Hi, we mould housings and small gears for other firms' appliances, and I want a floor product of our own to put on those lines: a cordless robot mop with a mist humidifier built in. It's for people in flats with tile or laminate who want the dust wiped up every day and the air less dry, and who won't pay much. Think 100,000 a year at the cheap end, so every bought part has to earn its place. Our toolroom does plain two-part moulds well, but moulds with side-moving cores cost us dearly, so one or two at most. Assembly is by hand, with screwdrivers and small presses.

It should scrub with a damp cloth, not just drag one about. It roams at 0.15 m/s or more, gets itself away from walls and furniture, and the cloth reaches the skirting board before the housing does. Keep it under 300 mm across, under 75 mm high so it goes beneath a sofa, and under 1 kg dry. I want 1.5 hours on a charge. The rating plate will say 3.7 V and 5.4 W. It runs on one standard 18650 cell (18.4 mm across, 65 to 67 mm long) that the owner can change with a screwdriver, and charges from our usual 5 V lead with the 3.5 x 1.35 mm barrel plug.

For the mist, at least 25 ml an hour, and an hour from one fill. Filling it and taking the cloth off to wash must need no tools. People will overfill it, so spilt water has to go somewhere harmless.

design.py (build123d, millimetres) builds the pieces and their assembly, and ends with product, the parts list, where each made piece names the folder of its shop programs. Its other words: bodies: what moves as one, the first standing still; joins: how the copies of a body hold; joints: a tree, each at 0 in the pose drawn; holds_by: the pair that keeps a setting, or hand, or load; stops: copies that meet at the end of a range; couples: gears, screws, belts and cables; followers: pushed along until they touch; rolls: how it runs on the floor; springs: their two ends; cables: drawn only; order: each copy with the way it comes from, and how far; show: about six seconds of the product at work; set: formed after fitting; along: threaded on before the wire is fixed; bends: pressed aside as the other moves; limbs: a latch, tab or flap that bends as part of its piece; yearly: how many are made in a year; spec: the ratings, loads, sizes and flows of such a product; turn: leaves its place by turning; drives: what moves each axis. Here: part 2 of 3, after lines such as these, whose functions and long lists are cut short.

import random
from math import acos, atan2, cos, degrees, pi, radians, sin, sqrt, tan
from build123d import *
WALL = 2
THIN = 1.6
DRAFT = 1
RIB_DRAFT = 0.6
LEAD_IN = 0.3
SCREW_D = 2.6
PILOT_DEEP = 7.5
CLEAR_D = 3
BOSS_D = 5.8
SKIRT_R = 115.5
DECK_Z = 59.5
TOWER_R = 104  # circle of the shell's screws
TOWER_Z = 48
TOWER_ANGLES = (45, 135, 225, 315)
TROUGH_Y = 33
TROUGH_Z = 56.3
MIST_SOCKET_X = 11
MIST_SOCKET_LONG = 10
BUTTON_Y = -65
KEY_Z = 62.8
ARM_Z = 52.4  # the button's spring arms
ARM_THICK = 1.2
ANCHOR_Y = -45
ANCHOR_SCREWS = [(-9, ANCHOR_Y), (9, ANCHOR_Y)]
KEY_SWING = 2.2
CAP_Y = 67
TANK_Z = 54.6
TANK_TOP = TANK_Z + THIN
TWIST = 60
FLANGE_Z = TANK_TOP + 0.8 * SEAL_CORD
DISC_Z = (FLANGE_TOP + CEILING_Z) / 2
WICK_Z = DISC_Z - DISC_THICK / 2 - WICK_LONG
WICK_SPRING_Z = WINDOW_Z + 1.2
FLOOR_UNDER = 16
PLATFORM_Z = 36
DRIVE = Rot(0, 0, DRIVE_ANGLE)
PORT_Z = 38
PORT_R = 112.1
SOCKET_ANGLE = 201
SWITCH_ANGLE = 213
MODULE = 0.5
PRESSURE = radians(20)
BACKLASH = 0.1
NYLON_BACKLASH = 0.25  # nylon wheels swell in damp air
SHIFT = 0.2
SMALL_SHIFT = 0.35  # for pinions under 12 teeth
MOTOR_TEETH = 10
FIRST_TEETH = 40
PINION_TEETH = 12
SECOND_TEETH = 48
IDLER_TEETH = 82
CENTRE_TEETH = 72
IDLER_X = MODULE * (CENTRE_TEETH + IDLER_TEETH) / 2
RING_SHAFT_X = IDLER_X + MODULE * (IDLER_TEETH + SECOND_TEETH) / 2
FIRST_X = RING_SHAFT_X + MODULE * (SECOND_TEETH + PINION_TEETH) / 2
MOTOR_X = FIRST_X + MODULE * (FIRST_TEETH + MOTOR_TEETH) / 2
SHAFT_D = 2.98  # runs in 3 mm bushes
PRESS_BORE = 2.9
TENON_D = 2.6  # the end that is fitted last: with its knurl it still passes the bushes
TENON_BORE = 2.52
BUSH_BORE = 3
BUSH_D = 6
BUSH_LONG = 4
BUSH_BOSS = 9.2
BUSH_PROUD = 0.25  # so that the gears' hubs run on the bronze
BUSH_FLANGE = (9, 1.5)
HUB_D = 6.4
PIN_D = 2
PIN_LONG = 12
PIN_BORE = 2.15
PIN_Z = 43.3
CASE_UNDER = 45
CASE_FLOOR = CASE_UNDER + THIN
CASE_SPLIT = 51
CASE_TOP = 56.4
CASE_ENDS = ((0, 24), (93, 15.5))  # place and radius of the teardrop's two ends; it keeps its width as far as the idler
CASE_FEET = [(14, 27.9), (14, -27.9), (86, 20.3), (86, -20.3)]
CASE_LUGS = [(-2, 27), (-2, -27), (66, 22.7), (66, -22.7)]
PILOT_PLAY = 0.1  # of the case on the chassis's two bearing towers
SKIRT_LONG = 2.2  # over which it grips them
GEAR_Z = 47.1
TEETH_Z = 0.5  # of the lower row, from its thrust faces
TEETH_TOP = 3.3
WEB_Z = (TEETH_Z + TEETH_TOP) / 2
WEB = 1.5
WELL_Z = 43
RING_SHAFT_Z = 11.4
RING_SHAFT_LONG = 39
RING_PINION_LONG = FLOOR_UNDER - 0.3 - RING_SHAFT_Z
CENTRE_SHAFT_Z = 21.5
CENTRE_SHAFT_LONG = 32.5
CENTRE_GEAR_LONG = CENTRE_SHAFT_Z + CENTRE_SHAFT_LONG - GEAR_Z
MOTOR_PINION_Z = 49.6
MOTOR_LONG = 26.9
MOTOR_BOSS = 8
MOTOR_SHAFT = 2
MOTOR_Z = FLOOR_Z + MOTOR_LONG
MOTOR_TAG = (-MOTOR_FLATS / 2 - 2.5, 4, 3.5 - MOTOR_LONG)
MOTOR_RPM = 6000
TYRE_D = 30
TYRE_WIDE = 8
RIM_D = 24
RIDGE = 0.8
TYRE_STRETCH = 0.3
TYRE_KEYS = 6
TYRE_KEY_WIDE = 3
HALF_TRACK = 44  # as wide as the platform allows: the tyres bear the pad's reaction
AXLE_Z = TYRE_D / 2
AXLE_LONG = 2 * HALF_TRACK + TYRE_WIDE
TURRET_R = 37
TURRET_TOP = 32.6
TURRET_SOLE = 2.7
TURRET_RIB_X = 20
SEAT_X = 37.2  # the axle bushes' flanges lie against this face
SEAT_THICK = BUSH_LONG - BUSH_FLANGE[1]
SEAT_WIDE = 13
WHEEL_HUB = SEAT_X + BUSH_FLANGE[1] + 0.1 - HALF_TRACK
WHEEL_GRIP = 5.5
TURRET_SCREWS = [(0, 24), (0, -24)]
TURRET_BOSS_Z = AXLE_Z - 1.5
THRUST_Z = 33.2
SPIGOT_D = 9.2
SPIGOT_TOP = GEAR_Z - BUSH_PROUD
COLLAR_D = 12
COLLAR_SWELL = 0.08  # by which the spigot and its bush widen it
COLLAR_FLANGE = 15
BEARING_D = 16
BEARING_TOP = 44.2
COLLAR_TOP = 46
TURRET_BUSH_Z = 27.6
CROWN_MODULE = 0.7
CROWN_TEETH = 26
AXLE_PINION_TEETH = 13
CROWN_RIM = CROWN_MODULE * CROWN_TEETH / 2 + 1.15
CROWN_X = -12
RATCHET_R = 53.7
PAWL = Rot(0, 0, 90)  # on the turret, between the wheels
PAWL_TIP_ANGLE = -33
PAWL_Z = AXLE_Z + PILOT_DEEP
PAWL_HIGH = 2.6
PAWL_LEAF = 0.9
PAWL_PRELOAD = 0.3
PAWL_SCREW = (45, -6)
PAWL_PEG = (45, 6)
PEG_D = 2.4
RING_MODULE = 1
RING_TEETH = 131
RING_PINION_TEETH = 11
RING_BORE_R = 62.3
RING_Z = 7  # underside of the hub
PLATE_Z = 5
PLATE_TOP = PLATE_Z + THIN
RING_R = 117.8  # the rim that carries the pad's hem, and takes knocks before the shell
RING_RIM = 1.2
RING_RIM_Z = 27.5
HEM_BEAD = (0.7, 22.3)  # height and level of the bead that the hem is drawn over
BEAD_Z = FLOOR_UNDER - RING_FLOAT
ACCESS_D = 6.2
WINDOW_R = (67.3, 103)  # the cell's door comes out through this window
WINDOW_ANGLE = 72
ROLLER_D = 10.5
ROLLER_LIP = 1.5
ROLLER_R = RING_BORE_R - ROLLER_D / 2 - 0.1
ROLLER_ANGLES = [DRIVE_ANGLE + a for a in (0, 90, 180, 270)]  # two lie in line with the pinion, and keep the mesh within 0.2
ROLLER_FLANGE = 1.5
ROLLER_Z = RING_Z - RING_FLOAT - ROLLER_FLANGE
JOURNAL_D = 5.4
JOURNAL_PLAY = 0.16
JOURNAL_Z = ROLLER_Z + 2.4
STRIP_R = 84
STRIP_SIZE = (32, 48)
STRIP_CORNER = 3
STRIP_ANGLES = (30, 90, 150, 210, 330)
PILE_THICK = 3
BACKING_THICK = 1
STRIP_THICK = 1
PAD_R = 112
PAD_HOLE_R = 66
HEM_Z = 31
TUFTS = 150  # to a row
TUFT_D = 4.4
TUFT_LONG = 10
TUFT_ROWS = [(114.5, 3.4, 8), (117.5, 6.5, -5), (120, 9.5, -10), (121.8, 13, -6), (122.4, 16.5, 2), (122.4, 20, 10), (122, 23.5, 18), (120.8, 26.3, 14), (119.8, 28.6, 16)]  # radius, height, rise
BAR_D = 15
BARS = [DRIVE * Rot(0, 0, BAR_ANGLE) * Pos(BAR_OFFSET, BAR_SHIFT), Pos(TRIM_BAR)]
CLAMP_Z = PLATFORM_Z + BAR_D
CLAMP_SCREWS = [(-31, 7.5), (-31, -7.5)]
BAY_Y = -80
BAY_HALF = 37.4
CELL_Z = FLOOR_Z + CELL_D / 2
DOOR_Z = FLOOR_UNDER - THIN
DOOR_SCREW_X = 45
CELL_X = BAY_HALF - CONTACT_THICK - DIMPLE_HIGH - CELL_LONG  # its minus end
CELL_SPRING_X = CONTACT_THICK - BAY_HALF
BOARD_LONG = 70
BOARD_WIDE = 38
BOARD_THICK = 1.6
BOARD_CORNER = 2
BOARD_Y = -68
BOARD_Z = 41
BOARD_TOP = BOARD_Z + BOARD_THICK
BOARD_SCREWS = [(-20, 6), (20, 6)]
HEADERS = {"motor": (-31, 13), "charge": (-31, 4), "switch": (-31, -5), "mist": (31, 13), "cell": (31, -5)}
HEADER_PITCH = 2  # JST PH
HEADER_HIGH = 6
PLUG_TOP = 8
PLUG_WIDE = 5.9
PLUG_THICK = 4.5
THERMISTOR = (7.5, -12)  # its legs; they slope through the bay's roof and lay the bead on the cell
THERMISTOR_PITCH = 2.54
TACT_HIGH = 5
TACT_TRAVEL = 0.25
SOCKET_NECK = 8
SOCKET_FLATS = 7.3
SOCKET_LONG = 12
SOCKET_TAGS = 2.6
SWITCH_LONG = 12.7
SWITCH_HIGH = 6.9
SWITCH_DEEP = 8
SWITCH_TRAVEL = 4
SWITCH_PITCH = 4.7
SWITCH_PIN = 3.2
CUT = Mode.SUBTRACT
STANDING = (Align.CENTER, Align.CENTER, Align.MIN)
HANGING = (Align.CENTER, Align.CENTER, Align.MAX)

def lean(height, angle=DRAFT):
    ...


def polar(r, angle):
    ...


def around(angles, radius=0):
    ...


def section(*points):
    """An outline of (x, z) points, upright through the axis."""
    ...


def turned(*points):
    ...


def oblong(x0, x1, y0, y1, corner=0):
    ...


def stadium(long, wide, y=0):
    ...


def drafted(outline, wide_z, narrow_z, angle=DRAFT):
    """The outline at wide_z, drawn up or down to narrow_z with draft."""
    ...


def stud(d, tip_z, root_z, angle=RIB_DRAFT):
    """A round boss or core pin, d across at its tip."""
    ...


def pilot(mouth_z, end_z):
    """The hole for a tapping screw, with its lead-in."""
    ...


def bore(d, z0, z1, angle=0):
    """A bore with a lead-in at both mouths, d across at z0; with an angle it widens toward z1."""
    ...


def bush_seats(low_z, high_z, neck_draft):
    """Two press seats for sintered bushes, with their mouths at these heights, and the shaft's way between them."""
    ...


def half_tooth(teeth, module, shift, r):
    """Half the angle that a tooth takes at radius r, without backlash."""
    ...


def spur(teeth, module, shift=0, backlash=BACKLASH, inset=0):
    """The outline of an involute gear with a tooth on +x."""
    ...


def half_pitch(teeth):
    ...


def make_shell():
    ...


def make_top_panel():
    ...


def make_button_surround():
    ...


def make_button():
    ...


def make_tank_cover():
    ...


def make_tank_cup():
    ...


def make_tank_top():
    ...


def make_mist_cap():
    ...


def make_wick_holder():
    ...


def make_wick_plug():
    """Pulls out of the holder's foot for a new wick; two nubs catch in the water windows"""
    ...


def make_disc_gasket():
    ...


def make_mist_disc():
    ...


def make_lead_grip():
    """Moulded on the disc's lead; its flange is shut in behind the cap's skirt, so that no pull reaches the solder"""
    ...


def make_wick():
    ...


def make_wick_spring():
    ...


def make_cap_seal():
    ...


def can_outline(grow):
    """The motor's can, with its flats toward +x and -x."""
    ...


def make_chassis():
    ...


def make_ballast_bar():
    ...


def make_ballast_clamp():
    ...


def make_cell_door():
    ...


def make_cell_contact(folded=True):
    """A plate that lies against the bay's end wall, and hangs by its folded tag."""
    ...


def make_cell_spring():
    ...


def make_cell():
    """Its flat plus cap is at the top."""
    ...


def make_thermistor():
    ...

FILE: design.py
# Gear case and gears


def teardrop(inset):
    (x0, r0), (x1, r1) = CASE_ENDS
    touch, r = acos((r0 - r1) / (x1 - IDLER_X)), r0 - inset
    a, b = Vector(IDLER_X, 0) + polar(r, touch), Vector(x1, 0) + polar(r1 - inset, touch)
    with BuildSketch() as outline:
        with BuildLine():
            ThreePointArc((x0, r), (x0 - r, 0), (x0, -r))
            ThreePointArc((b.X, -b.Y), (x1 + r1 - inset, 0), b)
            for side in (1, -1):
                Line((x0, side * r), (IDLER_X, side * r))
                RadiusArc((IDLER_X, side * r), (a.X, side * a.Y), side * r)
                Line((a.X, side * a.Y), (b.X, side * b.Y))
        make_face()
    return outline.face()


def make_gear_case():
    pins = [(IDLER_X, 0), (FIRST_X, 0)]
    with BuildPart() as case:
        add(drafted(teardrop(0), CASE_UNDER, CASE_FLOOR, 0))
        add(drafted(teardrop(0), CASE_FLOOR, CASE_SPLIT))
        with Locations(*CASE_LUGS):
            add(turned((0, CASE_SPLIT - PILOT_DEEP), (3.45, CASE_SPLIT - PILOT_DEEP), (3.5, CASE_UNDER + 1), (3.42, CASE_SPLIT), (0, CASE_SPLIT)))
            add(pilot(CASE_SPLIT, CASE_SPLIT - PILOT_DEEP), mode=CUT)
        add(drafted(teardrop(THIN), CASE_SPLIT, CASE_FLOOR), mode=CUT)
        with Locations(*CASE_FEET):
            add(stud(9, CASE_UNDER, CASE_FLOOR, 0))
            add(stud(CLEAR_D, CASE_UNDER, CASE_FLOOR, 0), mode=CUT)
        # seats of the two pins
        with Locations(*pins):
            add(stud(4.8, PIN_Z - 1.2, CASE_UNDER))
            add(stud(4.8, GEAR_Z, CASE_FLOOR))
            add(turned((0, PIN_Z), (PIN_D / 2 - 0.015, PIN_Z), (PIN_D / 2 - 0.015, GEAR_Z - 0.3), (PIN_D / 2 + 0.3, GEAR_Z), (0, GEAR_Z)), mode=CUT)
        # skirts that locate the case on the chassis's towers: round at the ring shaft, and a slot toward it at the turret
        foot = WELL_Z - BUSH_PROUD - SKIRT_LONG
        with Locations((RING_SHAFT_X, 0)):
            add(stud(BUSH_BOSS + 2 * THIN, foot, CASE_UNDER))
            add(bore(BUSH_BOSS + PILOT_PLAY + 2 * lean(SKIRT_LONG, RIB_DRAFT), foot, CASE_FLOOR, -RIB_DRAFT), mode=CUT)
        foot, wide = BEARING_TOP - SKIRT_LONG, BEARING_D + PILOT_PLAY + 2 * lean(SKIRT_LONG, RIB_DRAFT)
        add(drafted(stadium(wide + 2 * THIN + 0.6, wide + 2 * THIN), CASE_UNDER, foot, RIB_DRAFT))
        add(drafted(stadium(wide + 0.6, wide), foot, CASE_FLOOR, RIB_DRAFT), mode=CUT)
        add(drafted(stadium(wide + 0.6 + 2 * LEAD_IN, wide + 2 * LEAD_IN), foot, foot + 2 * LEAD_IN, 45), mode=CUT)
        with Locations((MOTOR_X, 0)):
            add(bore(MOTOR_BOSS + 0.1, CASE_UNDER, CASE_FLOOR), mode=CUT)
    return case.part


def make_gear_cover():
    ceiling = CASE_TOP - THIN
    with BuildPart() as cover:
        add(drafted(teardrop(0), CASE_SPLIT, CASE_TOP))
        fillet(cover.edges().group_by(Axis.Z)[-1], 1.2)
        with Locations(*CASE_LUGS):
            add(stud(7, CASE_SPLIT, CASE_SPLIT + THIN, 0))
            add(stud(CLEAR_D, CASE_SPLIT, CASE_SPLIT + THIN, 0), mode=CUT)
        add(drafted(teardrop(THIN), CASE_SPLIT, ceiling), mode=CUT)
        add(turned((0, CASE_TOP), (5.5, CASE_TOP), (5, CASE_TOP + 0.5), (0, CASE_TOP + 0.5)))  # dome over the centre shaft
        add(stud(7.5, ceiling + 0.5, ceiling), mode=CUT)
        with Locations((IDLER_X, 0), (FIRST_X, 0)):
            add(stud(4.8, ceiling - 0.8, ceiling))
            add(turned((0, ceiling - 0.8), (PIN_D / 2 + 0.35, ceiling - 0.8), (PIN_D / 2 + 0.05, ceiling - 0.5), (PIN_D / 2 + 0.05, PIN_Z + PIN_LONG + 0.2), (0, PIN_Z + PIN_LONG + 0.2)), mode=CUT)
    return cover.part


def gear_wheel(teeth, shift, hub_z, hub_top, bore_d, backlash=BACKLASH):
    """A wheel of the lower row, with a thin web between rim and hub; z = 0 is the row's thrust face."""
    rim = MODULE * teeth / 2 - 2.2
    with BuildPart() as gear:
        extrude(Pos(0, 0, TEETH_Z) * spur(teeth, MODULE, shift, backlash), TEETH_TOP - TEETH_Z)
        with BuildSketch(Plane.XY.offset(TEETH_Z), Plane.XY.offset(WEB_Z + WEB / 2)):
            Circle(rim)
        extrude(amount=WEB_Z - WEB / 2 - TEETH_Z, mode=CUT)
        add(stud(HUB_D, hub_z, WEB_Z))
        add(stud(HUB_D, hub_top, WEB_Z))
        add(bore(bore_d, hub_z, hub_top), mode=CUT)
    return gear.part


def make_centre_gear():
    return gear_wheel(CENTRE_TEETH, -SHIFT, 0, CENTRE_GEAR_LONG, TENON_BORE)


def make_idler_gear():
    return gear_wheel(IDLER_TEETH, SHIFT / 2, 0, 6.2, PIN_BORE, NYLON_BACKLASH)  # the gate's vestige on the hub stays clear of the cover


def make_second_gear():
    return gear_wheel(SECOND_TEETH, -SHIFT, WELL_Z - GEAR_Z, RING_SHAFT_Z + RING_SHAFT_LONG - GEAR_Z, PRESS_BORE)


def make_stepped_gear():
    with BuildPart() as gear:
        extrude(spur(PINION_TEETH, MODULE, SHIFT), 3.9)
        extrude(Pos(0, 0, 3.9) * half_pitch(FIRST_TEETH) * spur(FIRST_TEETH, MODULE, -SMALL_SHIFT, NYLON_BACKLASH), 2.7)
        add(bore(PIN_BORE, 0, 6.6), mode=CUT)
    return gear.part


def make_motor_pinion():
    with BuildPart() as pinion:
        extrude(spur(MOTOR_TEETH, MODULE, SMALL_SHIFT), 4.4)
        add(bore(MOTOR_SHAFT - 0.04, 0, 4.4), mode=CUT)
    return pinion.part


def make_ring_pinion():
    with BuildPart() as pinion:
        extrude(spur(RING_PINION_TEETH, RING_MODULE, SMALL_SHIFT, 0.2), RING_PINION_LONG - 0.3)
        with BuildSketch(Plane.XY.offset(WALL)):
            Circle(3.5)
        extrude(amount=4, taper=-DRAFT, mode=CUT)
        add(stud(4.9, RING_PINION_LONG, WALL))
        add(bore(TENON_BORE, 0, RING_PINION_LONG), mode=CUT)
    return pinion.part


def make_axle_pinion():
    long = TURRET_BUSH_Z - 0.6 - CENTRE_SHAFT_Z
    with BuildPart() as pinion:
        extrude(spur(AXLE_PINION_TEETH, CROWN_MODULE), 4.5)
        add(stud(5.8, long, 4.5))
        add(bore(PRESS_BORE, 0, long), mode=CUT)
    return pinion.part


def crown_tooth(r, at):
    """The crown tooth's section at distance at from the axle, shaped for radius r; z = 0 is the pinion's axis."""
    roll, pitch = r * AXLE_PINION_TEETH / CROWN_TEETH, CROWN_MODULE * AXLE_PINION_TEETH / 2
    flank = tan(acos(pitch * cos(PRESSURE) / roll))
    thick = 2 * pi * r / CROWN_TEETH - 2 * roll * half_tooth(AXLE_PINION_TEETH, CROWN_MODULE, 0, roll) - 0.14 - 0.5 * (r - at)
    tip, root = pitch - 0.7 * CROWN_MODULE, pitch + 1.25 * CROWN_MODULE
    half = [(min(thick / 2 + (depth - roll) * flank, pi * at / CROWN_TEETH - 0.16), -depth) for depth in (root, pitch + 0.3, tip)]
    return Wire.make_polygon([(at, y, z) for y, z in half] + [(at, -y, z) for y, z in half[::-1]])


def make_crown_gear():
    pitch = CROWN_MODULE * CROWN_TEETH / 2
    root = -CROWN_MODULE * (AXLE_PINION_TEETH / 2 + 1.25)
    with BuildPart() as crown:
        revolve(section((0, CROWN_X), (HUB_D / 2, CROWN_X), (HUB_D / 2 + 0.1, root - THIN), (CROWN_RIM, root - THIN), (CROWN_RIM, root), (0, root)))
        add(bore(PRESS_BORE, CROWN_X, root), mode=CUT)
        with PolarLocations(0, CROWN_TEETH):
            add(Solid.make_loft([crown_tooth(pitch, pitch - 0.7), crown_tooth(pitch, pitch), crown_tooth(pitch + 1.05, pitch + 1.05)], True))
    return crown.part


def shaft_line(d, long, tenon=0, edge=0.3, both=False):
    """Half the outline of a chamfered shaft, as (r, z), with a thinner end of that length at the top or at both ends."""
    def end(tenon):
        r = (TENON_D if tenon else d) / 2
        return [(0, 0), (r - edge, 0), (r, edge), *([(r, tenon - 0.1), (d / 2, tenon + 0.3)] if tenon else [])]
    return end(tenon if both else 0) + [(r, long - z) for r, z in end(tenon)[::-1]]


def steel_shaft(*sizes, both=False):
    with BuildPart() as shaft:
        revolve(section(*shaft_line(*sizes, both=both)))
    return shaft.part


def make_ring_shaft():
    return steel_shaft(SHAFT_D, RING_SHAFT_LONG, RING_PINION_LONG)


def make_centre_shaft():
    return steel_shaft(SHAFT_D, CENTRE_SHAFT_LONG, CENTRE_GEAR_LONG)


def make_axle():
    return steel_shaft(SHAFT_D, AXLE_LONG, WHEEL_GRIP, both=True)


def make_gear_pin():
    return steel_shaft(PIN_D, PIN_LONG, 0, 0.2)


def make_bush():
    with BuildPart() as bush:
        Cylinder(BUSH_D / 2, BUSH_LONG, align=STANDING)
        Cylinder(BUSH_BORE / 2, BUSH_LONG, align=STANDING, mode=CUT)
        chamfer(bush.edges().filter_by(GeomType.CIRCLE), 0.2)
    return bush.part


def make_axle_bush():
    with BuildPart() as bush:
        Cylinder(BUSH_D / 2, SEAT_THICK, align=HANGING)
        Cylinder(BUSH_FLANGE[0] / 2, BUSH_FLANGE[1], align=STANDING)
        Cylinder(BUSH_BORE / 2, 2 * BUSH_LONG, mode=CUT)
        chamfer(bush.faces().sort_by(Axis.Z)[0].edges() + bush.faces().sort_by(Axis.Z)[-1].edges(), 0.2)
    return bush.part


def make_motor():
    with BuildPart() as motor:
        extrude(can_outline(0), 6 - MOTOR_LONG)
        fillet(motor.edges().group_by(Axis.Z)[-1], 0.9)
        extrude(can_outline(-0.4), -MOTOR_LONG)  # end cap
        Cylinder(MOTOR_BOSS / 2, WALL, align=STANDING)
        Cylinder(MOTOR_BOSS / 2, MOTOR_LONG + 1.7, align=HANGING)
        Cylinder(MOTOR_SHAFT / 2 + 0.02, 6, mode=CUT)
        x, y, z = MOTOR_TAG
        with Locations((x + 1.5, y, z), (x + 1.5, -y, z)):
            Box(4, 2, 0.4)  # terminals
    return motor.part


def make_motor_shaft():
    with BuildPart() as shaft:
        with Locations((0, 0, -2.9)):
            Cylinder(MOTOR_SHAFT / 2, 12, align=STANDING)
        chamfer(shaft.edges().group_by(Axis.Z)[-1], 0.2)
    return shaft.part


# Turret and wheels


def axle_seats():
    """The two halves of the turret clamp the axle's bushes here."""
    with BuildPart() as seats:
        with Locations((SEAT_X - 1, 0, AXLE_Z), (1 - SEAT_X, 0, AXLE_Z)):
            Cylinder(BUSH_D / 2 - 0.02, 2 * SEAT_THICK, rotation=(0, 90, 0))
    return seats.part


def seat_pads(end_z):
    return drafted(oblong(-SEAT_X, SEAT_X, -SEAT_WIDE / 2, SEAT_WIDE / 2), AXLE_Z, end_z, RIB_DRAFT)


def between_seats(end_z):
    return drafted(oblong(SEAT_THICK - SEAT_X, SEAT_X - SEAT_THICK, -SEAT_X, SEAT_X), AXLE_Z, end_z, RIB_DRAFT)


def make_turret():
    ceiling, tip = TURRET_TOP - THIN, SPIGOT_D / 2 - lean(SPIGOT_TOP - THRUST_Z - LEAD_IN, RIB_DRAFT)
    with BuildPart() as turret:
        revolve(section((0, AXLE_Z), (TURRET_R, AXLE_Z), (TURRET_R - 0.3, TURRET_TOP - 1), (TURRET_R - 1.3, TURRET_TOP), (COLLAR_FLANGE / 2, TURRET_TOP), (COLLAR_FLANGE / 2, THRUST_Z), (SPIGOT_D / 2, THRUST_Z),
                        (tip, SPIGOT_TOP - LEAD_IN), (tip - LEAD_IN, SPIGOT_TOP), (0, SPIGOT_TOP)))
        add(seat_pads(AXLE_Z + 7))
        add(PAWL * drafted(oblong(TURRET_R - 9, PAWL_SCREW[0] + 4, PAWL_SCREW[1] - 4, PAWL_PEG[1] + 4, 4), AXLE_Z, AXLE_Z + WALL, 0))  # ear
        add(stud(2 * (TURRET_R - THIN - 0.3), ceiling, AXLE_Z, DRAFT) & between_seats(ceiling), mode=CUT)
        # ribs under the roof, and the spigot with both bushes of the centre shaft
        with BuildPart():
            with Locations((TURRET_RIB_X, 0), (-TURRET_RIB_X, 0)):
                add(drafted(oblong(-0.8, 0.8, -TURRET_R, TURRET_R), ceiling, AXLE_Z + 9, RIB_DRAFT))
            add(drafted(oblong(-TURRET_R, TURRET_R, -0.8, 0.8), ceiling, TURRET_BUSH_Z + 0.3, RIB_DRAFT))
            add(stud(2 * TURRET_R - THIN, AXLE_Z, ceiling, 0), mode=Mode.INTERSECT)
        add(stud(BUSH_BOSS, TURRET_BUSH_Z, ceiling))
        add(bush_seats(TURRET_BUSH_Z, GEAR_Z, 1), mode=CUT)
        add(axle_seats(), mode=CUT)
        with Locations(*TURRET_SCREWS):
            add(stud(BOSS_D, TURRET_BOSS_Z, ceiling))
            add(pilot(TURRET_BOSS_Z, TURRET_BOSS_Z + PILOT_DEEP), mode=CUT)
            add(stud(3, TURRET_BOSS_Z + PILOT_DEEP + 1.2, TURRET_TOP), mode=CUT)
        # boss and peg of the pawl, on the ear
        with Locations(PAWL * Pos(PAWL_SCREW)):
            add(stud(BOSS_D, PAWL_Z, AXLE_Z + WALL))
            add(pilot(PAWL_Z, AXLE_Z), mode=CUT)
        with Locations(PAWL * Pos(PAWL_PEG)):
            top = PAWL_Z + PAWL_HIGH
            add(stud(3.4, PAWL_Z, AXLE_Z + WALL))
            add(turned((0, top), (PEG_D / 2 - LEAD_IN, top), (PEG_D / 2, top - LEAD_IN), (PEG_D / 2, PAWL_Z), (0, PAWL_Z)))
    return turret.part


def make_turret_pawl():
    """A leaf that points at the ratchet's steep faces, on a foot with a screw and a peg."""
    tip, angle, (x, y) = RATCHET_R + PAWL_PRELOAD - 0.1, radians(PAWL_TIP_ANGLE), PAWL_SCREW
    with BuildPart() as pawl:
        with BuildSketch():
            SlotCenterPoint((Vector(PAWL_SCREW) + Vector(PAWL_PEG)) / 2, PAWL_PEG, 6)
            Polygon((x + PAWL_LEAF / 2, y), (x - PAWL_LEAF / 2, y), polar(tip - PAWL_LEAF / cos(angle), angle), polar(tip, angle), align=None)
            with Locations(PAWL_SCREW):
                Circle(SCREW_D / 2 + 0.1, mode=CUT)
            with Locations(PAWL_PEG):
                Circle(PEG_D / 2 + 0.08, mode=CUT)
        extrude(amount=PAWL_HIGH)
    return pawl.part


def make_turret_cover():
    floor = TURRET_SOLE + THIN
    with BuildPart() as cover:
        revolve(section((0, TURRET_SOLE), (TURRET_R - 3.5, TURRET_SOLE), (TURRET_R - 0.15, TURRET_SOLE + 3.5), (TURRET_R, AXLE_Z), (0, AXLE_Z)))
        add(seat_pads(AXLE_Z - 7))
        add(turned((0, floor), (TURRET_R - 4.2, floor), (TURRET_R - THIN - 0.15, TURRET_SOLE + 4.2), (TURRET_R - THIN, AXLE_Z), (0, AXLE_Z)) & between_seats(floor), mode=CUT)
        add(axle_seats(), mode=CUT)
        with Locations(*TURRET_SCREWS):
            add(stud(8.8, AXLE_Z, floor))
            add(stud(BOSS_D + 0.25, TURRET_BOSS_Z, AXLE_Z), mode=CUT)
            add(stud(5.6, TURRET_BOSS_Z - THIN, TURRET_SOLE), mode=CUT)
            add(stud(CLEAR_D, TURRET_BOSS_Z - THIN, TURRET_BOSS_Z, 0), mode=CUT)
    return cover.part


def make_turret_collar():
    r, high, neck = (COLLAR_D - COLLAR_SWELL) / 2, COLLAR_TOP - THRUST_Z, BEARING_TOP + 0.3 - THRUST_Z
    with BuildPart() as collar:
        revolve(section((0, 0), (r - 0.3, 0), (r, 0.3), (r + lean(neck - 0.3, RIB_DRAFT), neck), (COLLAR_FLANGE / 2, neck), (COLLAR_FLANGE / 2, high), (0, high)))
        add(bore(SPIGOT_D - 0.09, 0, high, -RIB_DRAFT), mode=CUT)
    return collar.part


def make_wheel():
    r, half = RIM_D / 2, TYRE_WIDE / 2
    with BuildPart() as wheel:
        revolve(section((0, WHEEL_HUB), (HUB_D / 2, WHEEL_HUB), (HUB_D / 2 + 0.1, -0.8), (r - 1.5, -0.8), (r - 1.4, -half), (r - 0.1, -half), (r, -1), (r + RIDGE, -0.4), (r + RIDGE, 0.4), (r, 1), (r - 0.1, half),
                        (r - 1.4, half), (r - 1.5, 0.8), (HUB_D / 2 + 0.1, 0.8), (HUB_D / 2, half), (0, half)))
        with PolarLocations(r + RIDGE, TYRE_KEYS, 180 / TYRE_KEYS):
            Box(2 * RIDGE, TYRE_KEY_WIDE, 2, mode=CUT)  # notches in the ridge drive the tyre
        add(stud(TENON_BORE + 2 * LEAD_IN, half - WHEEL_GRIP, WHEEL_HUB), mode=CUT)
        add(bore(TENON_BORE, half - WHEEL_GRIP, half), mode=CUT)
    return wheel.part


def make_tyre():
    r, seat, half = TYRE_D / 2, RIM_D / 2 - TYRE_STRETCH, TYRE_WIDE / 2
    with BuildPart() as tyre:
        revolve(section((seat - 0.1, -half), (r - 0.8, -half), (r, 0.8 - half), (r, half - 0.8), (r - 0.8, half), (seat - 0.1, half), (seat, 1), (seat + RIDGE, 0.4), (seat + RIDGE, -0.4), (seat, -1)))
        with PolarLocations(seat + RIDGE, TYRE_KEYS, 180 / TYRE_KEYS):
            Box(2 * RIDGE, TYRE_KEY_WIDE, 2)
        with PolarLocations(r, 20, 9):
            Cylinder(0.6, TYRE_WIDE, mode=CUT)  # tread grooves for wet floors
    return tyre.part


# Pad ring and pad


def ring_window():
    with BuildSketch() as window:
        Circle(WINDOW_R[1])
        Circle(WINDOW_R[0], mode=CUT)
        Polygon((0, 0), polar(150, radians(270 - WINDOW_ANGLE / 2)), polar(150, radians(270 + WINDOW_ANGLE / 2)), align=None, mode=Mode.INTERSECT)
        fillet(window.vertices(), 4)
    return window.face()


def rim_line():
    """The outside of the ring's rim as (r, z), from the plate up over the hem's bead."""
    bead, z = HEM_BEAD
    return [(PAD_R - 0.5, PLATE_Z), (RING_R - 0.4, PLATE_Z + 7), (RING_R - 0.1, z - 1.3), (RING_R + bead, z - 0.3), (RING_R + bead - 0.02, z + 0.3), (RING_R + 0.1, z + 1), (RING_R, RING_RIM_Z)]


def make_pad_ring():
    top, hub, tips = BEAD_Z - 0.4, RING_Z + THIN, RING_MODULE * RING_TEETH / 2 + 0.9
    with BuildPart() as ring:
        teeth = [DRIVE * Pos(0, 0, z) * spur(RING_TEETH, RING_MODULE, -SMALL_SHIFT, 0.6, inset).outer_wire() for z, inset in ((hub, 0), (top, lean(top - hub, RIB_DRAFT)))]
        add(Solid.make_loft(teeth, True))
        revolve(section((0, RING_Z), (tips - 2.1, RING_Z), (tips - 1.6, PLATE_Z), *rim_line(), (RING_R - RING_RIM, RING_RIM_Z), (RING_R - RING_RIM - 0.5, PLATE_Z + 7.6), (PAD_R - 0.9, PLATE_TOP),
                        (tips + 0.3, PLATE_TOP), (tips, hub), (0, hub)))
        revolve(section((0, top), (RING_BORE_R + 1.4, top), (RING_BORE_R + 1, BEAD_Z), (0, BEAD_Z)))  # bead on which the body leans
        add(stud(2 * RING_BORE_R, BEAD_Z, RING_Z), mode=CUT)
        add(drafted(ring_window(), PLATE_Z, PLATE_TOP, 0), mode=CUT)
        with Locations(*around(TOWER_ANGLES, TOWER_R)):  # a driver reaches the shell's screws through these, and water the pad
            add(stud(ACCESS_D, PLATE_TOP, PLATE_Z), mode=CUT)
    return ring.part


def make_guide_roller():
    r, seat, high = ROLLER_D / 2, JOURNAL_Z - ROLLER_Z, FLOOR_UNDER - 1.3 - ROLLER_Z
    hole = (JOURNAL_D + JOURNAL_PLAY) / 2
    with BuildPart() as roller:
        revolve(section((3.8, 0), (r + ROLLER_LIP, 0), (r + ROLLER_LIP, ROLLER_FLANGE), (r + 0.05, ROLLER_FLANGE), (r - 0.05, high - 0.4), (r - 0.45, high), (hole + 0.3, high), (hole, high - 0.3), (hole, seat), (3.75, seat)))
    return roller.part


def make_hook_strip():
    with BuildPart() as strip:
        with BuildSketch():
            RectangleRounded(*STRIP_SIZE, STRIP_CORNER)
        extrude(amount=STRIP_THICK)
    return strip.part


def pad_layer(thick):
    with BuildPart() as layer:
        with BuildSketch():
            Circle(PAD_R)
            Circle(PAD_HOLE_R, mode=CUT)
        extrude(amount=thick)
    return layer.part


def make_pad_pile():
    return pad_layer(PILE_THICK)


def make_pad_backing():
    return pad_layer(BACKING_THICK)


def make_pad_fringe():
    """Shaggy band, sewn round the pad's edge and drawn over the ring's rim by its elastic hem; its loops are drawn as tufts"""
    shag, edge = random.Random(6), PILE_THICK + BACKING_THICK
    with BuildPart() as band:
        revolve(section((PAD_R, 0), (PAD_R + 4, 0.3), (122.5, 7), (125.5, 15), (125.5, 22), (123, 27.5), (119.5, HEM_Z), (SKIRT_R + 1.3, HEM_Z), (SKIRT_R + 1.3, RING_RIM_Z), *rim_line()[::-1], (PAD_R, edge)))
    with BuildPart() as tuft:
        Cone(TUFT_D / 2, TUFT_D / 6, TUFT_LONG, align=STANDING)
    places = [Rot(0, 0, (k + shag.random()) * 360 / TUFTS) * Pos(r - shag.random(), 0, z) * Rot(0, 0, shag.uniform(-35, 35)) * Rot(0, 90 - rise - shag.uniform(-14, 18), 0)
              for r, z, rise in TUFT_ROWS for k in range(TUFTS)]
    return Compound([band.solid(), *[place * tuft.solid() for place in places]])


# Board, switches, plugs and screws


def make_main_board():
    with BuildPart() as board:
        with BuildSketch():
            RectangleRounded(BOARD_LONG, BOARD_WIDE, BOARD_CORNER)
            with Locations(*BOARD_SCREWS):
                Circle(CLEAR_D / 2, mode=CUT)
            with Locations(*HEADERS.values()):
                with GridLocations(0, HEADER_PITCH, 1, 2):
                    Circle(0.375, mode=CUT)
            with Locations(THERMISTOR):
                with GridLocations(0, THERMISTOR_PITCH, 1, 2):
                    Circle(0.35, mode=CUT)
        extrude(amount=BOARD_THICK)
    return board.part

def plug_shroud(foot):
    """The body of a JST PH socket, from its mouth down to foot."""
    with BuildPart() as shroud:
        with Locations((-0.55, 0, foot)):
            Box(PLUG_THICK, PLUG_WIDE, HEADER_HIGH - foot, align=STANDING)
        with Locations((-0.55, 0, 1.5)):
            Box(3.5, 4.9, HEADER_HIGH, align=STANDING, mode=CUT)
        with Locations((1.5, 0, 1.5)):
            Box(1, 1.2, HEADER_HIGH, align=STANDING, mode=CUT)  # keyway
    return shroud.part


def make_lead_socket():
    with BuildPart() as socket:
        add(plug_shroud(0))
        with Locations((0, HEADER_PITCH / 2, -3.4), (0, -HEADER_PITCH / 2, -3.4)):
            Box(0.5, 0.5, 8.4, align=STANDING)
    return socket.part


def make_mist_socket():
    with BuildPart() as socket:
        add(plug_shroud(HEADER_HIGH - MIST_SOCKET_LONG))
        with Locations((0, HEADER_PITCH / 2), (0, -HEADER_PITCH / 2)):
            Box(0.5, 0.5, 5, align=STANDING)
    return socket.part


def make_lead_plug():
    with BuildPart() as plug:
        with Locations((-0.55, 0, 1.5)):
            Box(3.5, 4.94, HEADER_HIGH - 1.5, align=STANDING)
        with Locations((1.4, 0, 2)):
            Box(0.6, 1, HEADER_HIGH - 2, align=STANDING)  # key
        with Locations((-0.55, 0, HEADER_HIGH)):
            Box(4.5, 5.8, PLUG_TOP - HEADER_HIGH, align=STANDING)
        with Locations((0, HEADER_PITCH / 2, 1.5), (0, -HEADER_PITCH / 2, 1.5)):
            Box(0.5, 0.5, 3.6, align=STANDING, mode=CUT)
    return plug.part


def make_tactile_switch():
    with BuildPart() as switch:
        Box(6, 6, 3.5, align=STANDING)
        with GridLocations(7.5, 4.5, 2, 2):
            Box(1.6, 0.7, 0.3, align=STANDING)
        with Locations((0, 0, 2.2)):
            Cylinder(1.85, 2, align=STANDING, mode=CUT)
    return switch.part


def make_tactile_plunger():
    with BuildPart() as plunger:
        with Locations((0, 0, TACT_HIGH)):
            Cylinder(1.75, 2.3, align=HANGING)
        chamfer(plunger.edges().group_by(Axis.Z)[-1], 0.15)
    return plunger.part


def make_power_switch():
    with BuildPart() as switch:
        Box(SWITCH_HIGH, SWITCH_LONG, SWITCH_DEEP, align=HANGING)
        Box(3.2, 4.2 + SWITCH_TRAVEL, 2, mode=CUT)
        with Locations(*[(0, k * SWITCH_PITCH, -SWITCH_DEEP) for k in (-1, 0, 1)]):
            Box(0.4, 1.2, SWITCH_PIN, align=HANGING)
    return switch.part


def make_power_lever():
    with BuildPart() as lever:
        with Locations((0, -SWITCH_TRAVEL / 2, -0.95)):
            Box(3, 4, 6.95, align=STANDING)
    return lever.part


def make_charge_socket():
    with BuildPart() as socket:
        Cylinder(SOCKET_NECK / 2, SOCKET_LONG, align=HANGING)
        Box(SOCKET_NECK, SOCKET_FLATS, 2 * SOCKET_LONG, mode=Mode.INTERSECT)
        Cylinder(5.1, 1.5, align=STANDING)
        chamfer(socket.edges().group_by(Axis.Z)[-1], 0.5)
        with Locations((0, 0, 1.5)):
            Cylinder(1.95, 9, align=HANGING, mode=CUT)
        with Locations((0, 0, -7.5)):
            Cylinder(0.65, 8, align=STANDING)  # centre pin
        with Locations(*[(0, k * SOCKET_TAGS, -SOCKET_LONG) for k in (-1, 0, 1)]):
            Box(1.6, 0.3, 5, align=HANGING)  # solder tags: a spare switch contact, centre pin and sleeve
    return socket.part


def make_socket_nut():
    with BuildPart() as nut:
        with BuildSketch(Plane.XY.offset(-WALL)):
            RegularPolygon(5, 6, major_radius=False)
            Circle(SOCKET_NECK / 2, mode=CUT)
        extrude(amount=-2)
    return nut.part


def tapping_screw(long, washer=0):
    """A pan-head screw for plastics with a cross recess, and a washer head if that is given."""
    r = SCREW_D / 2
    with BuildPart() as screw:
        revolve(section((0, -long), (0.25, -long), (r, 2.1 - long), (r, 0), (2.45, 0), (2.45, 1.25), (1.65, 2.15), (0, 2.15)))
        if washer:
            Cylinder(washer / 2, 0.6, align=STANDING)
        with Locations(*around((0, 90))):
            add(Pos(0, -0.3) * Solid.extrude(section((-1.3, 2.15), (1.3, 2.15), (0.4, 0.8), (-0.4, 0.8)), (0, 0.6, 0)), mode=CUT)
    return screw.part


def make_screw():
    return tapping_screw(8)


def make_short_screw():
    return tapping_screw(6.5)


def make_roller_screw():
    return tapping_screw(8, 7)


UP = Rot(180, 0, 0)  # a screw that is driven from below
ALONG_X = Rot(0, 90, 0)
CAP = Pos(0, CAP_Y)
MOTOR = DRIVE * Pos(MOTOR_X, 0, MOTOR_Z)
SOCKET = Rot(0, 0, SOCKET_ANGLE) * Pos(PORT_R, 0, PORT_Z) * ALONG_X
SWITCH = Rot(0, 0, SWITCH_ANGLE) * Pos(PORT_R - WALL, 0, PORT_Z) * ALONG_X
HEADER_PLACES = {name: Pos(x, BOARD_Y + y, BOARD_TOP) for name, (x, y) in HEADERS.items()}
MIST_SOCKET = Pos(MIST_SOCKET_X + HEADER_HIGH, TROUGH_Y, TROUGH_Z + PLUG_THICK / 2 + 0.55) * Rot(0, -90, 0)
CONTACTS = [Pos(0, BAY_Y) * Rot(0, 0, a) * Pos(-BAY_HALF, 0) for a in (0, 180)]
WHEELS = [Pos(0, 0, AXLE_Z) * Rot(0, 0, a) * Pos(HALF_TRACK, 0) * ALONG_X for a in (0, 180)]
AXLE_BUSHES = [Pos(0, 0, AXLE_Z) * Rot(0, 0, a) * Pos(SEAT_X, 0) * ALONG_X for a in (0, 180)]
ROLLERS = around(ROLLER_ANGLES, ROLLER_R)
BUSHES = [DRIVE * Pos(x, 0, z) for x, z in ((RING_SHAFT_X, FLOOR_UNDER), (RING_SHAFT_X, WELL_Z - BUSH_LONG), (0, GEAR_Z - BUSH_LONG), (0, TURRET_BUSH_Z))]

if __name__ == "__main__":
    screw, short_screw, roller_screw, pin = make_screw(), make_short_screw(), make_roller_screw(), make_gear_pin()
    wheel, tyre, roller, strip, bar = make_wheel(), make_tyre(), make_guide_roller(), make_hook_strip(), make_ballast_bar()
    contact, socket, plug, bush, axle_bush = make_cell_contact(), make_lead_socket(), make_lead_plug(), make_bush(), make_axle_bush()
    assembly = Compound(children=[
        Location() * make_chassis(),  # Chassis-1
        Location() * make_shell(),  # Upper shell-1
        Location() * make_top_panel(),  # Top panel-1
        Pos(0, BUTTON_Y, DECK_Z) * make_button_surround(),  # Button surround-1
        Pos(0, BUTTON_Y) * make_button(),  # Button-1
        *[Pos(x, y, ARM_Z) * UP * short_screw for x, y in ANCHOR_SCREWS],  # Button screw
        *[place * Pos(0, 0, TOWER_Z - THIN) * UP * screw for place in around(TOWER_ANGLES, TOWER_R)],  # Shell screw
        Location() * make_tank_cover(),  # Tank cover-1
        Location() * make_tank_cup(),  # Tank cup-1
        Location() * make_tank_top(),  # Tank top-1
        CAP * Pos(0, 0, (TANK_TOP + FLANGE_Z) / 2) * make_cap_seal(),  # Cap seal-1
        CAP * make_mist_cap(),  # Mist cap-1
        CAP * make_wick_holder(),  # Wick holder-1
        CAP * Pos(0, 0, DISC_Z) * make_disc_gasket(),  # Disc gasket-1
        CAP * Pos(0, 0, DISC_Z) * make_mist_disc(),  # Mist disc-1
        CAP * make_lead_grip(),  # Lead grip-1
        CAP * Pos(0, 0, WICK_Z) * make_wick(),  # Wick-1
        CAP * Pos(0, 0, WICK_SPRING_Z) * make_wick_spring(),  # Wick spring-1
        CAP * make_wick_plug(),  # Wick plug-1
        MOTOR * make_motor(),  # Motor-1
        MOTOR * make_motor_shaft(),  # Motor shaft-1
        DRIVE * Pos(MOTOR_X, 0, MOTOR_PINION_Z) * make_motor_pinion(),  # Motor pinion-1
        DRIVE * make_gear_case(),  # Gear case-1
        DRIVE * make_gear_cover(),  # Gear cover-1
        *[DRIVE * Pos(x, y, CASE_FLOOR) * screw for x, y in CASE_FEET],  # Case screw
        *[DRIVE * Pos(x, y, CASE_SPLIT + THIN) * screw for x, y in CASE_LUGS],  # Cover screw
        *[DRIVE * Pos(x, 0, PIN_Z) * pin for x in (FIRST_X, IDLER_X)],  # Gear pin
        *[place * bush for place in BUSHES],  # Bush
        DRIVE * Pos(FIRST_X, 0, GEAR_Z) * make_stepped_gear(),  # Stepped gear-1
        DRIVE * Pos(RING_SHAFT_X, 0, GEAR_Z) * half_pitch(SECOND_TEETH) * make_second_gear(),  # Second gear-1
        DRIVE * Pos(IDLER_X, 0, GEAR_Z) * make_idler_gear(),  # Idler gear-1
        DRIVE * Pos(0, 0, GEAR_Z) * half_pitch(CENTRE_TEETH) * make_centre_gear(),  # Centre gear-1
        DRIVE * Pos(RING_SHAFT_X, 0, RING_SHAFT_Z + RING_SHAFT_LONG) * UP * make_ring_shaft(),  # Ring shaft-1
        DRIVE * Pos(RING_SHAFT_X, 0, RING_SHAFT_Z) * make_ring_pinion(),  # Ring pinion-1
        Pos(0, 0, CENTRE_SHAFT_Z) * make_centre_shaft(),  # Centre shaft-1
        Pos(0, 0, CENTRE_SHAFT_Z) * make_axle_pinion(),  # Axle pinion-1
        Location() * make_turret(),  # Turret-1
        Location() * make_turret_cover(),  # Turret cover-1
        Pos(0, 0, THRUST_Z) * make_turret_collar(),  # Turret collar-1
        *[Pos(x, y, TURRET_BOSS_Z - THIN) * UP * screw for x, y in TURRET_SCREWS],  # Turret screw
        PAWL * Pos(0, 0, PAWL_Z) * make_turret_pawl(),  # Turret pawl-1
        PAWL * Pos(*PAWL_SCREW, PAWL_Z + PAWL_HIGH) * screw,  # Pawl screw-1
        Pos(-AXLE_LONG / 2, 0, AXLE_Z) * ALONG_X * make_axle(),  # Axle-1
        Pos(0, 0, AXLE_Z) * ALONG_X * make_crown_gear(),  # Crown gear-1
        *[place * axle_bush for place in AXLE_BUSHES],  # Axle bush
        *[place * wheel for place in WHEELS],  # Wheel
        *[place * tyre for place in WHEELS],  # Tyre
        Location() * make_pad_ring(),  # Pad ring-1
        *[place * Pos(0, 0, ROLLER_Z) * roller for place in ROLLERS],  # Guide roller
        *[place * Pos(0, 0, JOURNAL_Z) * UP * roller_screw for place in ROLLERS],  # Roller screw
        *[place * Pos(0, 0, PLATE_Z - STRIP_THICK) * strip for place in around(STRIP_ANGLES, STRIP_R)],  # Hook strip
        Pos(0, 0, PILE_THICK) * make_pad_backing(),  # Pad backing-1
        Location() * make_pad_pile(),  # Pad pile-1
        Location() * make_pad_fringe(),  # Pad fringe-1
        *[place * Pos(0, 0, PLATFORM_Z + BAR_D / 2) * bar for place in BARS],  # Ballast bar
        DRIVE * Pos(0, 0, CLAMP_Z) * make_ballast_clamp(),  # Ballast clamp-1
        *[DRIVE * Pos(x, y, CLAMP_Z + WALL) * screw for x, y in CLAMP_SCREWS],  # Clamp screw
        Pos(CELL_X, BAY_Y, CELL_Z) * ALONG_X * make_cell(),  # Cell-1
        Pos(CELL_SPRING_X, BAY_Y, CELL_Z) * ALONG_X * make_cell_spring(),  # Cell spring-1
        *[place * contact for place in CONTACTS],  # Cell contact
        Pos(0, BAY_Y) * make_cell_door(),  # Cell door-1
        Pos(DOOR_SCREW_X, BAY_Y, DOOR_Z) * UP * screw,  # Door screw-1
        Pos(0, BOARD_Y, BOARD_Z) * make_main_board(),  # Main board-1
        *[Pos(x, BOARD_Y + y, BOARD_TOP) * screw for x, y in BOARD_SCREWS],  # Board screw
        Pos(0, BUTTON_Y, BOARD_TOP) * make_tactile_switch(),  # Tactile switch-1
        Pos(0, BUTTON_Y, BOARD_TOP) * make_tactile_plunger(),  # Tactile plunger-1
        *[place * socket for place in HEADER_PLACES.values()],  # Lead socket
        *[place * plug for place in (*HEADER_PLACES.values(), MIST_SOCKET)],  # Lead plug
        MIST_SOCKET * make_mist_socket(),  # Mist socket-1
        Pos(THERMISTOR[0], BOARD_Y + THERMISTOR[1], BOARD_Z) * make_thermistor(),  # Thermistor-1
        SOCKET * make_charge_socket(),  # Charge socket-1
        SOCKET * make_socket_nut(),  # Socket nut-1
        SWITCH * make_power_switch(),  # Power switch-1
        SWITCH * make_power_lever(),  # Power lever-1
    ])


def at(place, x=0, y=0, z=0):
    return [round(v, 2) for v in (place * Pos(x, y, z)).position]


def way(angle):
    return [round(cos(radians(angle)), 4), round(sin(radians(angle)), 4), 0]


def lead_pair(side, d, finishes, starts, route, ends, start_body="frame"):
    """Two wires, each from its own terminal, then side by side along the route and on to the last points of its own."""
    cables, route = [], [Vector(p) for p in route]
    for hand, finish, start, end in zip((1, -1), finishes, starts, ends):
        beside = [p + (route[k + 1] - route[max(k - 1, 0)]).cross(Vector(0, 0, 1)).normalized() * side * hand * (d / 2 + 0.1) for k, p in enumerate(route[:-1])]
        points = [Vector(p) for p in start] + beside + [Vector(p) for p, _ in end]
        ways = [points[1] - points[0]] + [(b - p).normalized() + (p - a).normalized() for a, p, b in zip(points, points[1:-len(end)], points[2:])] + [Vector(w) for _, w in end]
        cables.append({"d": d, "finish": finish, "through": [[start_body if k < len(start) else "frame", [round(v, 2) for v in p], [round(v, 3) for v in w.normalized()]] for k, (p, w) in enumerate(zip(points, ways))]})
    return cables


def board_lead(header, side, d, finishes, starts, route):
    """A pair that ends by turning down into its plug on the board."""
    plug = HEADER_PLACES[header]
    ends = [[(at(plug, side * 4.6, y, PLUG_TOP + 4.6), (-side, 0, 0)), (at(plug, 0, y, PLUG_TOP), (0, 0, -1))] for y in (HEADER_PITCH / 2, -HEADER_PITCH / 2)]
    return lead_pair(side, d, finishes, starts, [*route, at(plug, side * 9, 0, PLUG_TOP + 4)], ends)


def moulded(name, material, finish, **more):
    return {name: {"folder": name.lower().replace(" ", "_"), "material": material, "finish": finish, **more}}


def spindle(name, x, y=0, z=GEAR_Z):
    return {"name": name, "type": "hinge", "on": "frame", "moves": name, "at": at(DRIVE, x, y, z), "axis": [0, 0, 1]}


def copies(name, count):
    return [f"{name}-{k + 1}" for k in range(count)]


def from_above(*names, travel=50):
    return {"put": list(names), "from": [0, 0, 1], "travel": travel}


def from_below(*names, travel=50):
    return {"put": list(names), "from": [0, 0, -1], "travel": travel}


GREY, BLACK, NATURAL, BLUE = "#45423f plastic", "#1c1b1b plastic", "#ece8dc plastic", "#1f7fdc cloth"
RED_BLACK, WHITE_PAIR = ("red plastic", "black plastic"), ("white plastic", "white plastic")
MOTOR_NAME = "brushed DC motor 260, 3.7 V 2.4 W, 6000 rpm at 1.8 mNm, with suppression capacitor"
TACT_NAME = "tactile switch 6 x 6 x 5, surface mount, 1.6 N"
SWITCH_NAME = "slide switch SPDT 3 A, 12.7 x 6.9, 4 mm travel, lever 6"
SOCKET_NAME = "DC charge jack for a 3.5 x 1.35 plug, with M8 nut and solder tags, 12 V 1 A"
RING_SHAFT_RATIO = FIRST_TEETH / MOTOR_TEETH * SECOND_TEETH / PINION_TEETH
WHEEL_RATIO = RING_SHAFT_RATIO * CENTRE_TEETH / SECOND_TEETH * CROWN_TEETH / AXLE_PINION_TEETH
CAP_PIECES = ["Wick holder-1", "Wick plug-1", "Wick spring-1", "Wick-1", "Disc gasket-1", "Mist disc-1", "Lead grip-1", "Mist cap-1"]

product = {
    "name": "Robot mop with mist humidifier",
    "yearly": 100000,
    "pieces": {
        **moulded("Chassis", "ABS", BLACK),
        **moulded("Upper shell", "ABS", GREY),
        **moulded("Top panel", "ABS", GREY),
        **moulded("Button surround", "ABS", BLACK),
        **moulded("Button", "ABS", "chrome"),
        **moulded("Tank cover", "ABS", "#34312f plastic"),
        **moulded("Tank cup", "ABS", NATURAL),
        **moulded("Tank top", "ABS", NATURAL),
        **moulded("Mist cap", "ABS", "#34312f plastic"),
        **moulded("Wick holder", "ABS", BLACK),
        **moulded("Wick plug", "silicone", "white rubber"),
        **moulded("Disc gasket", "silicone", "white rubber"),
        **moulded("Gear case", "ABS", BLACK),
        **moulded("Gear cover", "ABS", BLACK),
        **moulded("Motor pinion", "acetal (POM)", NATURAL),
        **moulded("Stepped gear", "PA6", NATURAL),
        **moulded("Second gear", "acetal (POM)", NATURAL),
        **moulded("Idler gear", "PA6", NATURAL),
        **moulded("Centre gear", "acetal (POM)", NATURAL),
        **moulded("Ring pinion", "acetal (POM)", NATURAL),
        **moulded("Axle pinion", "acetal (POM)", NATURAL),
        **moulded("Crown gear", "PA6", NATURAL),
        **moulded("Turret", "ABS", BLACK),
        **moulded("Turret cover", "ABS", BLACK),
        **moulded("Turret collar", "acetal (POM)", NATURAL),
        **moulded("Turret pawl", "acetal (POM)", NATURAL, flexible=True),
        **moulded("Wheel", "acetal (POM)", NATURAL),
        **moulded("Tyre", "rubber NR", "black rubber"),
        **moulded("Pad ring", "ABS", "grey plastic"),
        **moulded("Guide roller", "acetal (POM)", NATURAL),
        **moulded("Ballast clamp", "ABS", BLACK),
        **moulded("Cell door", "ABS", BLACK),
        "Ring shaft": {"folder": "ring_shaft", "material": "cold-heading steel C10C", "finish": "nickel"},
        "Centre shaft": {"folder": "centre_shaft", "material": "cold-heading steel C10C", "finish": "nickel"},
        "Axle": {"folder": "axle", "material": "cold-heading steel C10C", "finish": "nickel"},
        "Ballast bar": {"folder": "ballast_bar", "material": "mild steel S235", "finish": "zinc steel"},
        "Wick spring": {"folder": "wick_spring", "material": "stainless steel 304", "finish": "stainless steel"},
        "Cell contact": {"folder": "cell_contact", "material": "steel DC01", "finish": "nickel", "set": True},
        "Cell spring": {"folder": "cell_spring", "material": "spring steel", "finish": "nickel"},
        "Hook strip": {"folder": "hook_strip", "material": "fabric", "finish": "white cloth"},
        "Pad backing": {"folder": "pad_backing", "material": "fabric", "finish": "white cloth"},
        "Pad pile": {"folder": "pad_pile", "material": "fabric", "finish": BLUE},
        "Main board": {"folder": "main_board", "material": "FR4", "finish": "green"},
        "Pad fringe": {"bought": "microfibre loop yarn band with elastic hem, 0.75 m off the roll", "material": "fabric", "finish": BLUE, "grams": 20},
        "Motor": {"bought": MOTOR_NAME, "material": "steel", "finish": "zinc steel", "grams": 32},
        "Motor shaft": {"bought": MOTOR_NAME, "material": "steel", "finish": "steel", "grams": 0.3},
        "Gear pin": {"bought": "ISO2338 2x12"},
        "Bush": {"bought": "sintered bronze bush 3 x 6 x 4", "material": "sintered bronze SINT-A50, oil-soaked", "finish": "bronze, brass-coloured", "grams": 0.56},
        "Axle bush": {"bought": "flanged sintered bronze bush 3 x 6 x 4, flange 9 x 1.5", "material": "sintered bronze SINT-A50, oil-soaked", "finish": "bronze, brass-coloured", "grams": 0.9},
        "Cap seal": {"bought": "ORING 19x2", "material": "silicone", "finish": "white rubber"},  # 40 Shore A, so that the cap turns at 0.2 N m
        "Mist disc": {"bought": "piezo mesh atomiser disc 16 mm, 108 kHz 1.5 W, 30 ml/h, with leads", "material": "stainless steel", "finish": "stainless steel", "grams": 0.7},
        "Lead grip": {"bought": "strain relief, moulded on the atomiser's lead by its maker", "material": "pvc", "finish": "white plastic", "grams": 0.1},
        "Wick": {"bought": "cotton humidifier wick 8 x 30", "material": "felt", "finish": "white cloth", "grams": 0.3},
        "Cell": {"bought": "18650 lithium-ion cell 3.7 V 2.6 Ah, flat top", "material": "steel", "finish": "#8a62b8 plastic", "grams": 46},
        "Thermistor": {"bought": "NTC bead thermistor MF52, 10k, B 3950", "material": "epoxy", "finish": "black plastic", "grams": 0.05},
        "Tactile switch": {"bought": TACT_NAME, "material": "pa6", "finish": "black plastic", "grams": 0.25},
        "Tactile plunger": {"bought": TACT_NAME, "material": "pom", "finish": "grey plastic", "grams": 0.03},
        "Power switch": {"bought": SWITCH_NAME, "material": "zinc steel", "finish": "zinc steel", "grams": 1.5},
        "Power lever": {"bought": SWITCH_NAME, "material": "pom", "finish": "black plastic", "grams": 0.3},
        "Charge socket": {"bought": SOCKET_NAME, "material": "pa6", "finish": "black plastic", "grams": 1, "threads": [{"male": True, "d": SOCKET_NECK, "pitch": 0.75, "from": [0, 0, -SOCKET_LONG], "to": [0, 0, 0]}]},
        "Socket nut": {"bought": SOCKET_NAME, "material": "brass", "finish": "nickel", "grams": 0.6, "threads": [{"male": False, "d": SOCKET_NECK, "pitch": 0.75, "from": [0, 0, -4], "to": [0, 0, -WALL]}]},
        "Lead socket": {"bought": "JST PH header B2B-PH-K, 2 ways, 2 A", "material": "pa6", "finish": "white plastic", "grams": 0.15},
        "Mist socket": {"bought": "PH 2.0 wire-to-wire socket with crimp pins, 2 ways, 2 A", "material": "pa6", "finish": "white plastic", "grams": 0.25},
        "Lead plug": {"bought": "JST PH plug PHR-2 with crimp contacts, 2 A", "material": "pa6", "finish": "white plastic", "grams": 0.15},
        **{name: {"bought": "TAPPING 2.6x8"} for name in ("Shell screw", "Case screw", "Cover screw", "Turret screw", "Pawl screw", "Clamp screw", "Door screw", "Board screw")},
        "Button screw": {"bought": "TAPPING 2.6x6.5"},
        "Roller screw": {"bought": "washer-head tapping screw for plastics 2.6 x 8, cross recess", "material": "steel", "finish": "zinc steel", "grams": 0.6,
                         "threads": [{"male": True, "d": SCREW_D, "pitch": -1.17, "from": [0, 0, 0], "to": [0, 0, -8]}]},
    },
    "bodies": {
        "frame": ["Chassis-1"],
        "pad": ["Pad ring-1", *copies("Hook strip", 5), "Pad backing-1", "Pad pile-1", "Pad fringe-1"],
        "turret": ["Turret-1", "Bush-3", "Bush-4", *copies("Axle bush", 2), "Turret cover-1", "Turret collar-1", *copies("Turret screw", 2), "Turret pawl-1", "Pawl screw-1"],
        "wheels": ["Axle-1", "Crown gear-1", *copies("Wheel", 2), *copies("Tyre", 2)],
        "centre shaft": ["Centre shaft-1", "Centre gear-1", "Axle pinion-1"],
        "idler": ["Idler gear-1"],
        "ring shaft": ["Ring shaft-1", "Second gear-1", "Ring pinion-1"],
        "stepped gear": ["Stepped gear-1"],
        "rotor": ["Motor shaft-1", "Motor pinion-1"],
        **{f"roller {k + 1}": [name] for k, name in enumerate(copies("Guide roller", 4))},
        "cap": CAP_PIECES,
        "plunger": ["Tactile plunger-1"],
        "power lever": ["Power lever-1"],
    },
    "joins": [
        ["Top panel-1", "Upper shell-1", "snap"], ["Tank cover-1", "Upper shell-1", "snap"],  # the cover's barbs are ramped, and let go for filling
        ["Tank top-1", "Tank cup-1", "weld"], ["Mist cap-1", "Wick holder-1", "weld"],  # ultrasonic, on energy directors; the disc floats in its gasket, clear of the horn's path
        ["Wick plug-1", "Wick holder-1", "snap"],
        ["Motor pinion-1", "Motor shaft-1", "press"],
        ["Second gear-1", "Ring shaft-1", "press"], ["Ring pinion-1", "Ring shaft-1", "press"],
        ["Centre gear-1", "Centre shaft-1", "press"], ["Axle pinion-1", "Centre shaft-1", "press"],
        ["Crown gear-1", "Axle-1", "press"], ["Turret collar-1", "Turret-1", "press"],  # should the collar slacken, the turret hangs on the axle pinion
        *[[wheel, "Axle-1", "press"] for wheel in copies("Wheel", 2)],
        *[[tyre, wheel, "snap"] for tyre, wheel in zip(copies("Tyre", 2), copies("Wheel", 2))],
        *[[bush, host, "press"] for bush, host in zip(copies("Bush", 4), ("Chassis-1", "Chassis-1", "Turret-1", "Turret-1"))],
        *[[pin, "Gear case-1", "press"] for pin in copies("Gear pin", 2)],  # a light fit; the gear cover keeps them in
        *[[strip, "Pad ring-1", "glue"] for strip in copies("Hook strip", 5)],
        *[[strip, "Pad backing-1", "sew"] for strip in copies("Hook strip", 5)],
        ["Pad pile-1", "Pad backing-1", "sew"], ["Pad fringe-1", "Pad backing-1", "sew"], ["Pad fringe-1", "Pad pile-1", "sew"],
        *[[contact, "Chassis-1", "stake"] for contact in copies("Cell contact", 2)],
        ["Cell spring-1", "Cell contact-1", "solder"],
        ["Tactile switch-1", "Main board-1", "solder"], ["Thermistor-1", "Main board-1", "solder"],
        ["Mist socket-1", "Upper shell-1", "glue"],  # hot melt, which also seals the lead's hole
        *[[socket, "Main board-1", "solder"] for socket in copies("Lead socket", 5)],
        *[[plug, socket, "press"] for plug, socket in zip(copies("Lead plug", 6), [*copies("Lead socket", 5), "Mist socket-1"])],  # they hold by their friction lock and pull out by hand
    ],
    "joints": [
        # the ring also floats along its axis, between the rollers' flanges and the chassis
        {"name": "pad", "type": "hinge", "on": "frame", "moves": "pad", "at": [0, 0, FLOOR_UNDER], "axis": [0, 0, 1]},
        # endless to the left; the pawl locks it to the right
        {"name": "turret", "type": "hinge", "on": "frame", "moves": "turret", "at": [0, 0, PLATFORM_Z], "axis": [0, 0, 1]},
        {"name": "wheels", "type": "hinge", "on": "turret", "moves": "wheels", "at": [0, 0, AXLE_Z], "axis": [1, 0, 0]},
        spindle("centre shaft", 0), spindle("idler", IDLER_X), spindle("ring shaft", RING_SHAFT_X), spindle("stepped gear", FIRST_X), spindle("rotor", MOTOR_X),
        *[{"name": f"roller {k + 1}", "type": "hinge", "on": "frame", "moves": f"roller {k + 1}", "at": at(place, z=RING_Z), "axis": [0, 0, 1]} for k, place in enumerate(ROLLERS)],
        # at the open end of its twist the cap also lifts out for filling
        {"name": "cap", "type": "hinge", "on": "frame", "moves": "cap", "at": [0, CAP_Y, TANK_Z], "axis": [0, 0, 1], "range": [0, TWIST + 2], "holds_by": ["Cap seal-1", "Wick holder-1"]},
        {"name": "plunger", "type": "slide", "on": "frame", "moves": "plunger", "at": [0, BUTTON_Y, BOARD_TOP + TACT_HIGH], "axis": [0, 0, -1], "range": [0, TACT_TRAVEL]},
        {"name": "power lever", "type": "slide", "on": "frame", "moves": "power lever", "at": at(SWITCH), "axis": way(SWITCH_ANGLE + 90), "range": [0, SWITCH_TRAVEL]},
    ],
    "stops": [{"joint": "cap", "at": end, "between": ["Wick holder-1", "Tank top-1"]} for end in (0, TWIST + 2)],
    "limbs": [{"name": "button", "of": "Button-1", "box": [[-17, -8, BOARD_TOP], [17, ANCHOR_Y - BUTTON_Y - 6, KEY_Z + 1]], "at": [0, ANCHOR_Y - 6, ARM_Z + ARM_THICK / 2], "axis": [1, 0, 0], "range": [0, KEY_SWING]}],
    "bends": [["Turret pawl-1", "Chassis-1"]],
    "followers": [{"joint": "plunger", "between": ["Tactile plunger-1", "button"], "toward": -1}],
    # The turret is a differential: the centre shaft turns by the turret's angle plus twice the wheels'. Only the wheels' share is listed
    "couples": [
        {"follows": "centre shaft", "drive": "wheels", "ratio": CROWN_TEETH / AXLE_PINION_TEETH, "between": ["Axle pinion-1", "Crown gear-1"]},
        {"follows": "idler", "drive": "centre shaft", "ratio": -CENTRE_TEETH / IDLER_TEETH, "between": ["Idler gear-1", "Centre gear-1"]},
        {"follows": "ring shaft", "drive": "idler", "ratio": -IDLER_TEETH / SECOND_TEETH, "between": ["Second gear-1", "Idler gear-1"]},
        {"follows": "pad", "drive": "ring shaft", "ratio": -RING_PINION_TEETH / RING_TEETH, "between": ["Pad ring-1", "Ring pinion-1"]},
        {"follows": "stepped gear", "drive": "ring shaft", "ratio": -SECOND_TEETH / PINION_TEETH, "between": ["Stepped gear-1", "Second gear-1"]},
        {"follows": "rotor", "drive": "stepped gear", "ratio": -FIRST_TEETH / MOTOR_TEETH, "between": ["Motor pinion-1", "Stepped gear-1"]},
    ],
    # A wet pad of 220 g, on which the body leans with up to 30 g, drags with 0.1 N m (friction 0.45); the tyres, under 6.9 N, hold 0.13 N m against it on a wet floor (0.42).
    # At a wall the fringe sticks, and the ring's gearing swings body and turret round inside it until the wheels point away. Where the shell is held, the turret swivels alone.
    # One motor drives wheels, turret and pad. Its whole torque is given at the axle, after five meshes; the wet pad takes 0.4 of it at 31 rpm
    "drives": [{"joint": "wheels", "by": ["Motor-1", "Motor shaft-1"], "rated": 0.05, "peak": 0.17, "speed": round(6 * MOTOR_RPM / WHEEL_RATIO), "brake": False}],
    "rolls": {"along": [0, -1, 0], "wheels": [["wheels", "Tyre-1"], ["wheels", "Tyre-2"]], "driven_by": "wheels"},
    "springs": [{"copy": "Wick spring-1", "from": ["cap", [0, CAP_Y, WICK_SPRING_Z]], "to": ["cap", [0, CAP_Y, WICK_Z]]},
                {"copy": "Cell spring-1", "from": ["frame", [CELL_SPRING_X, BAY_Y, CELL_Z]], "to": ["frame", [CELL_X, BAY_Y, CELL_Z]]}],
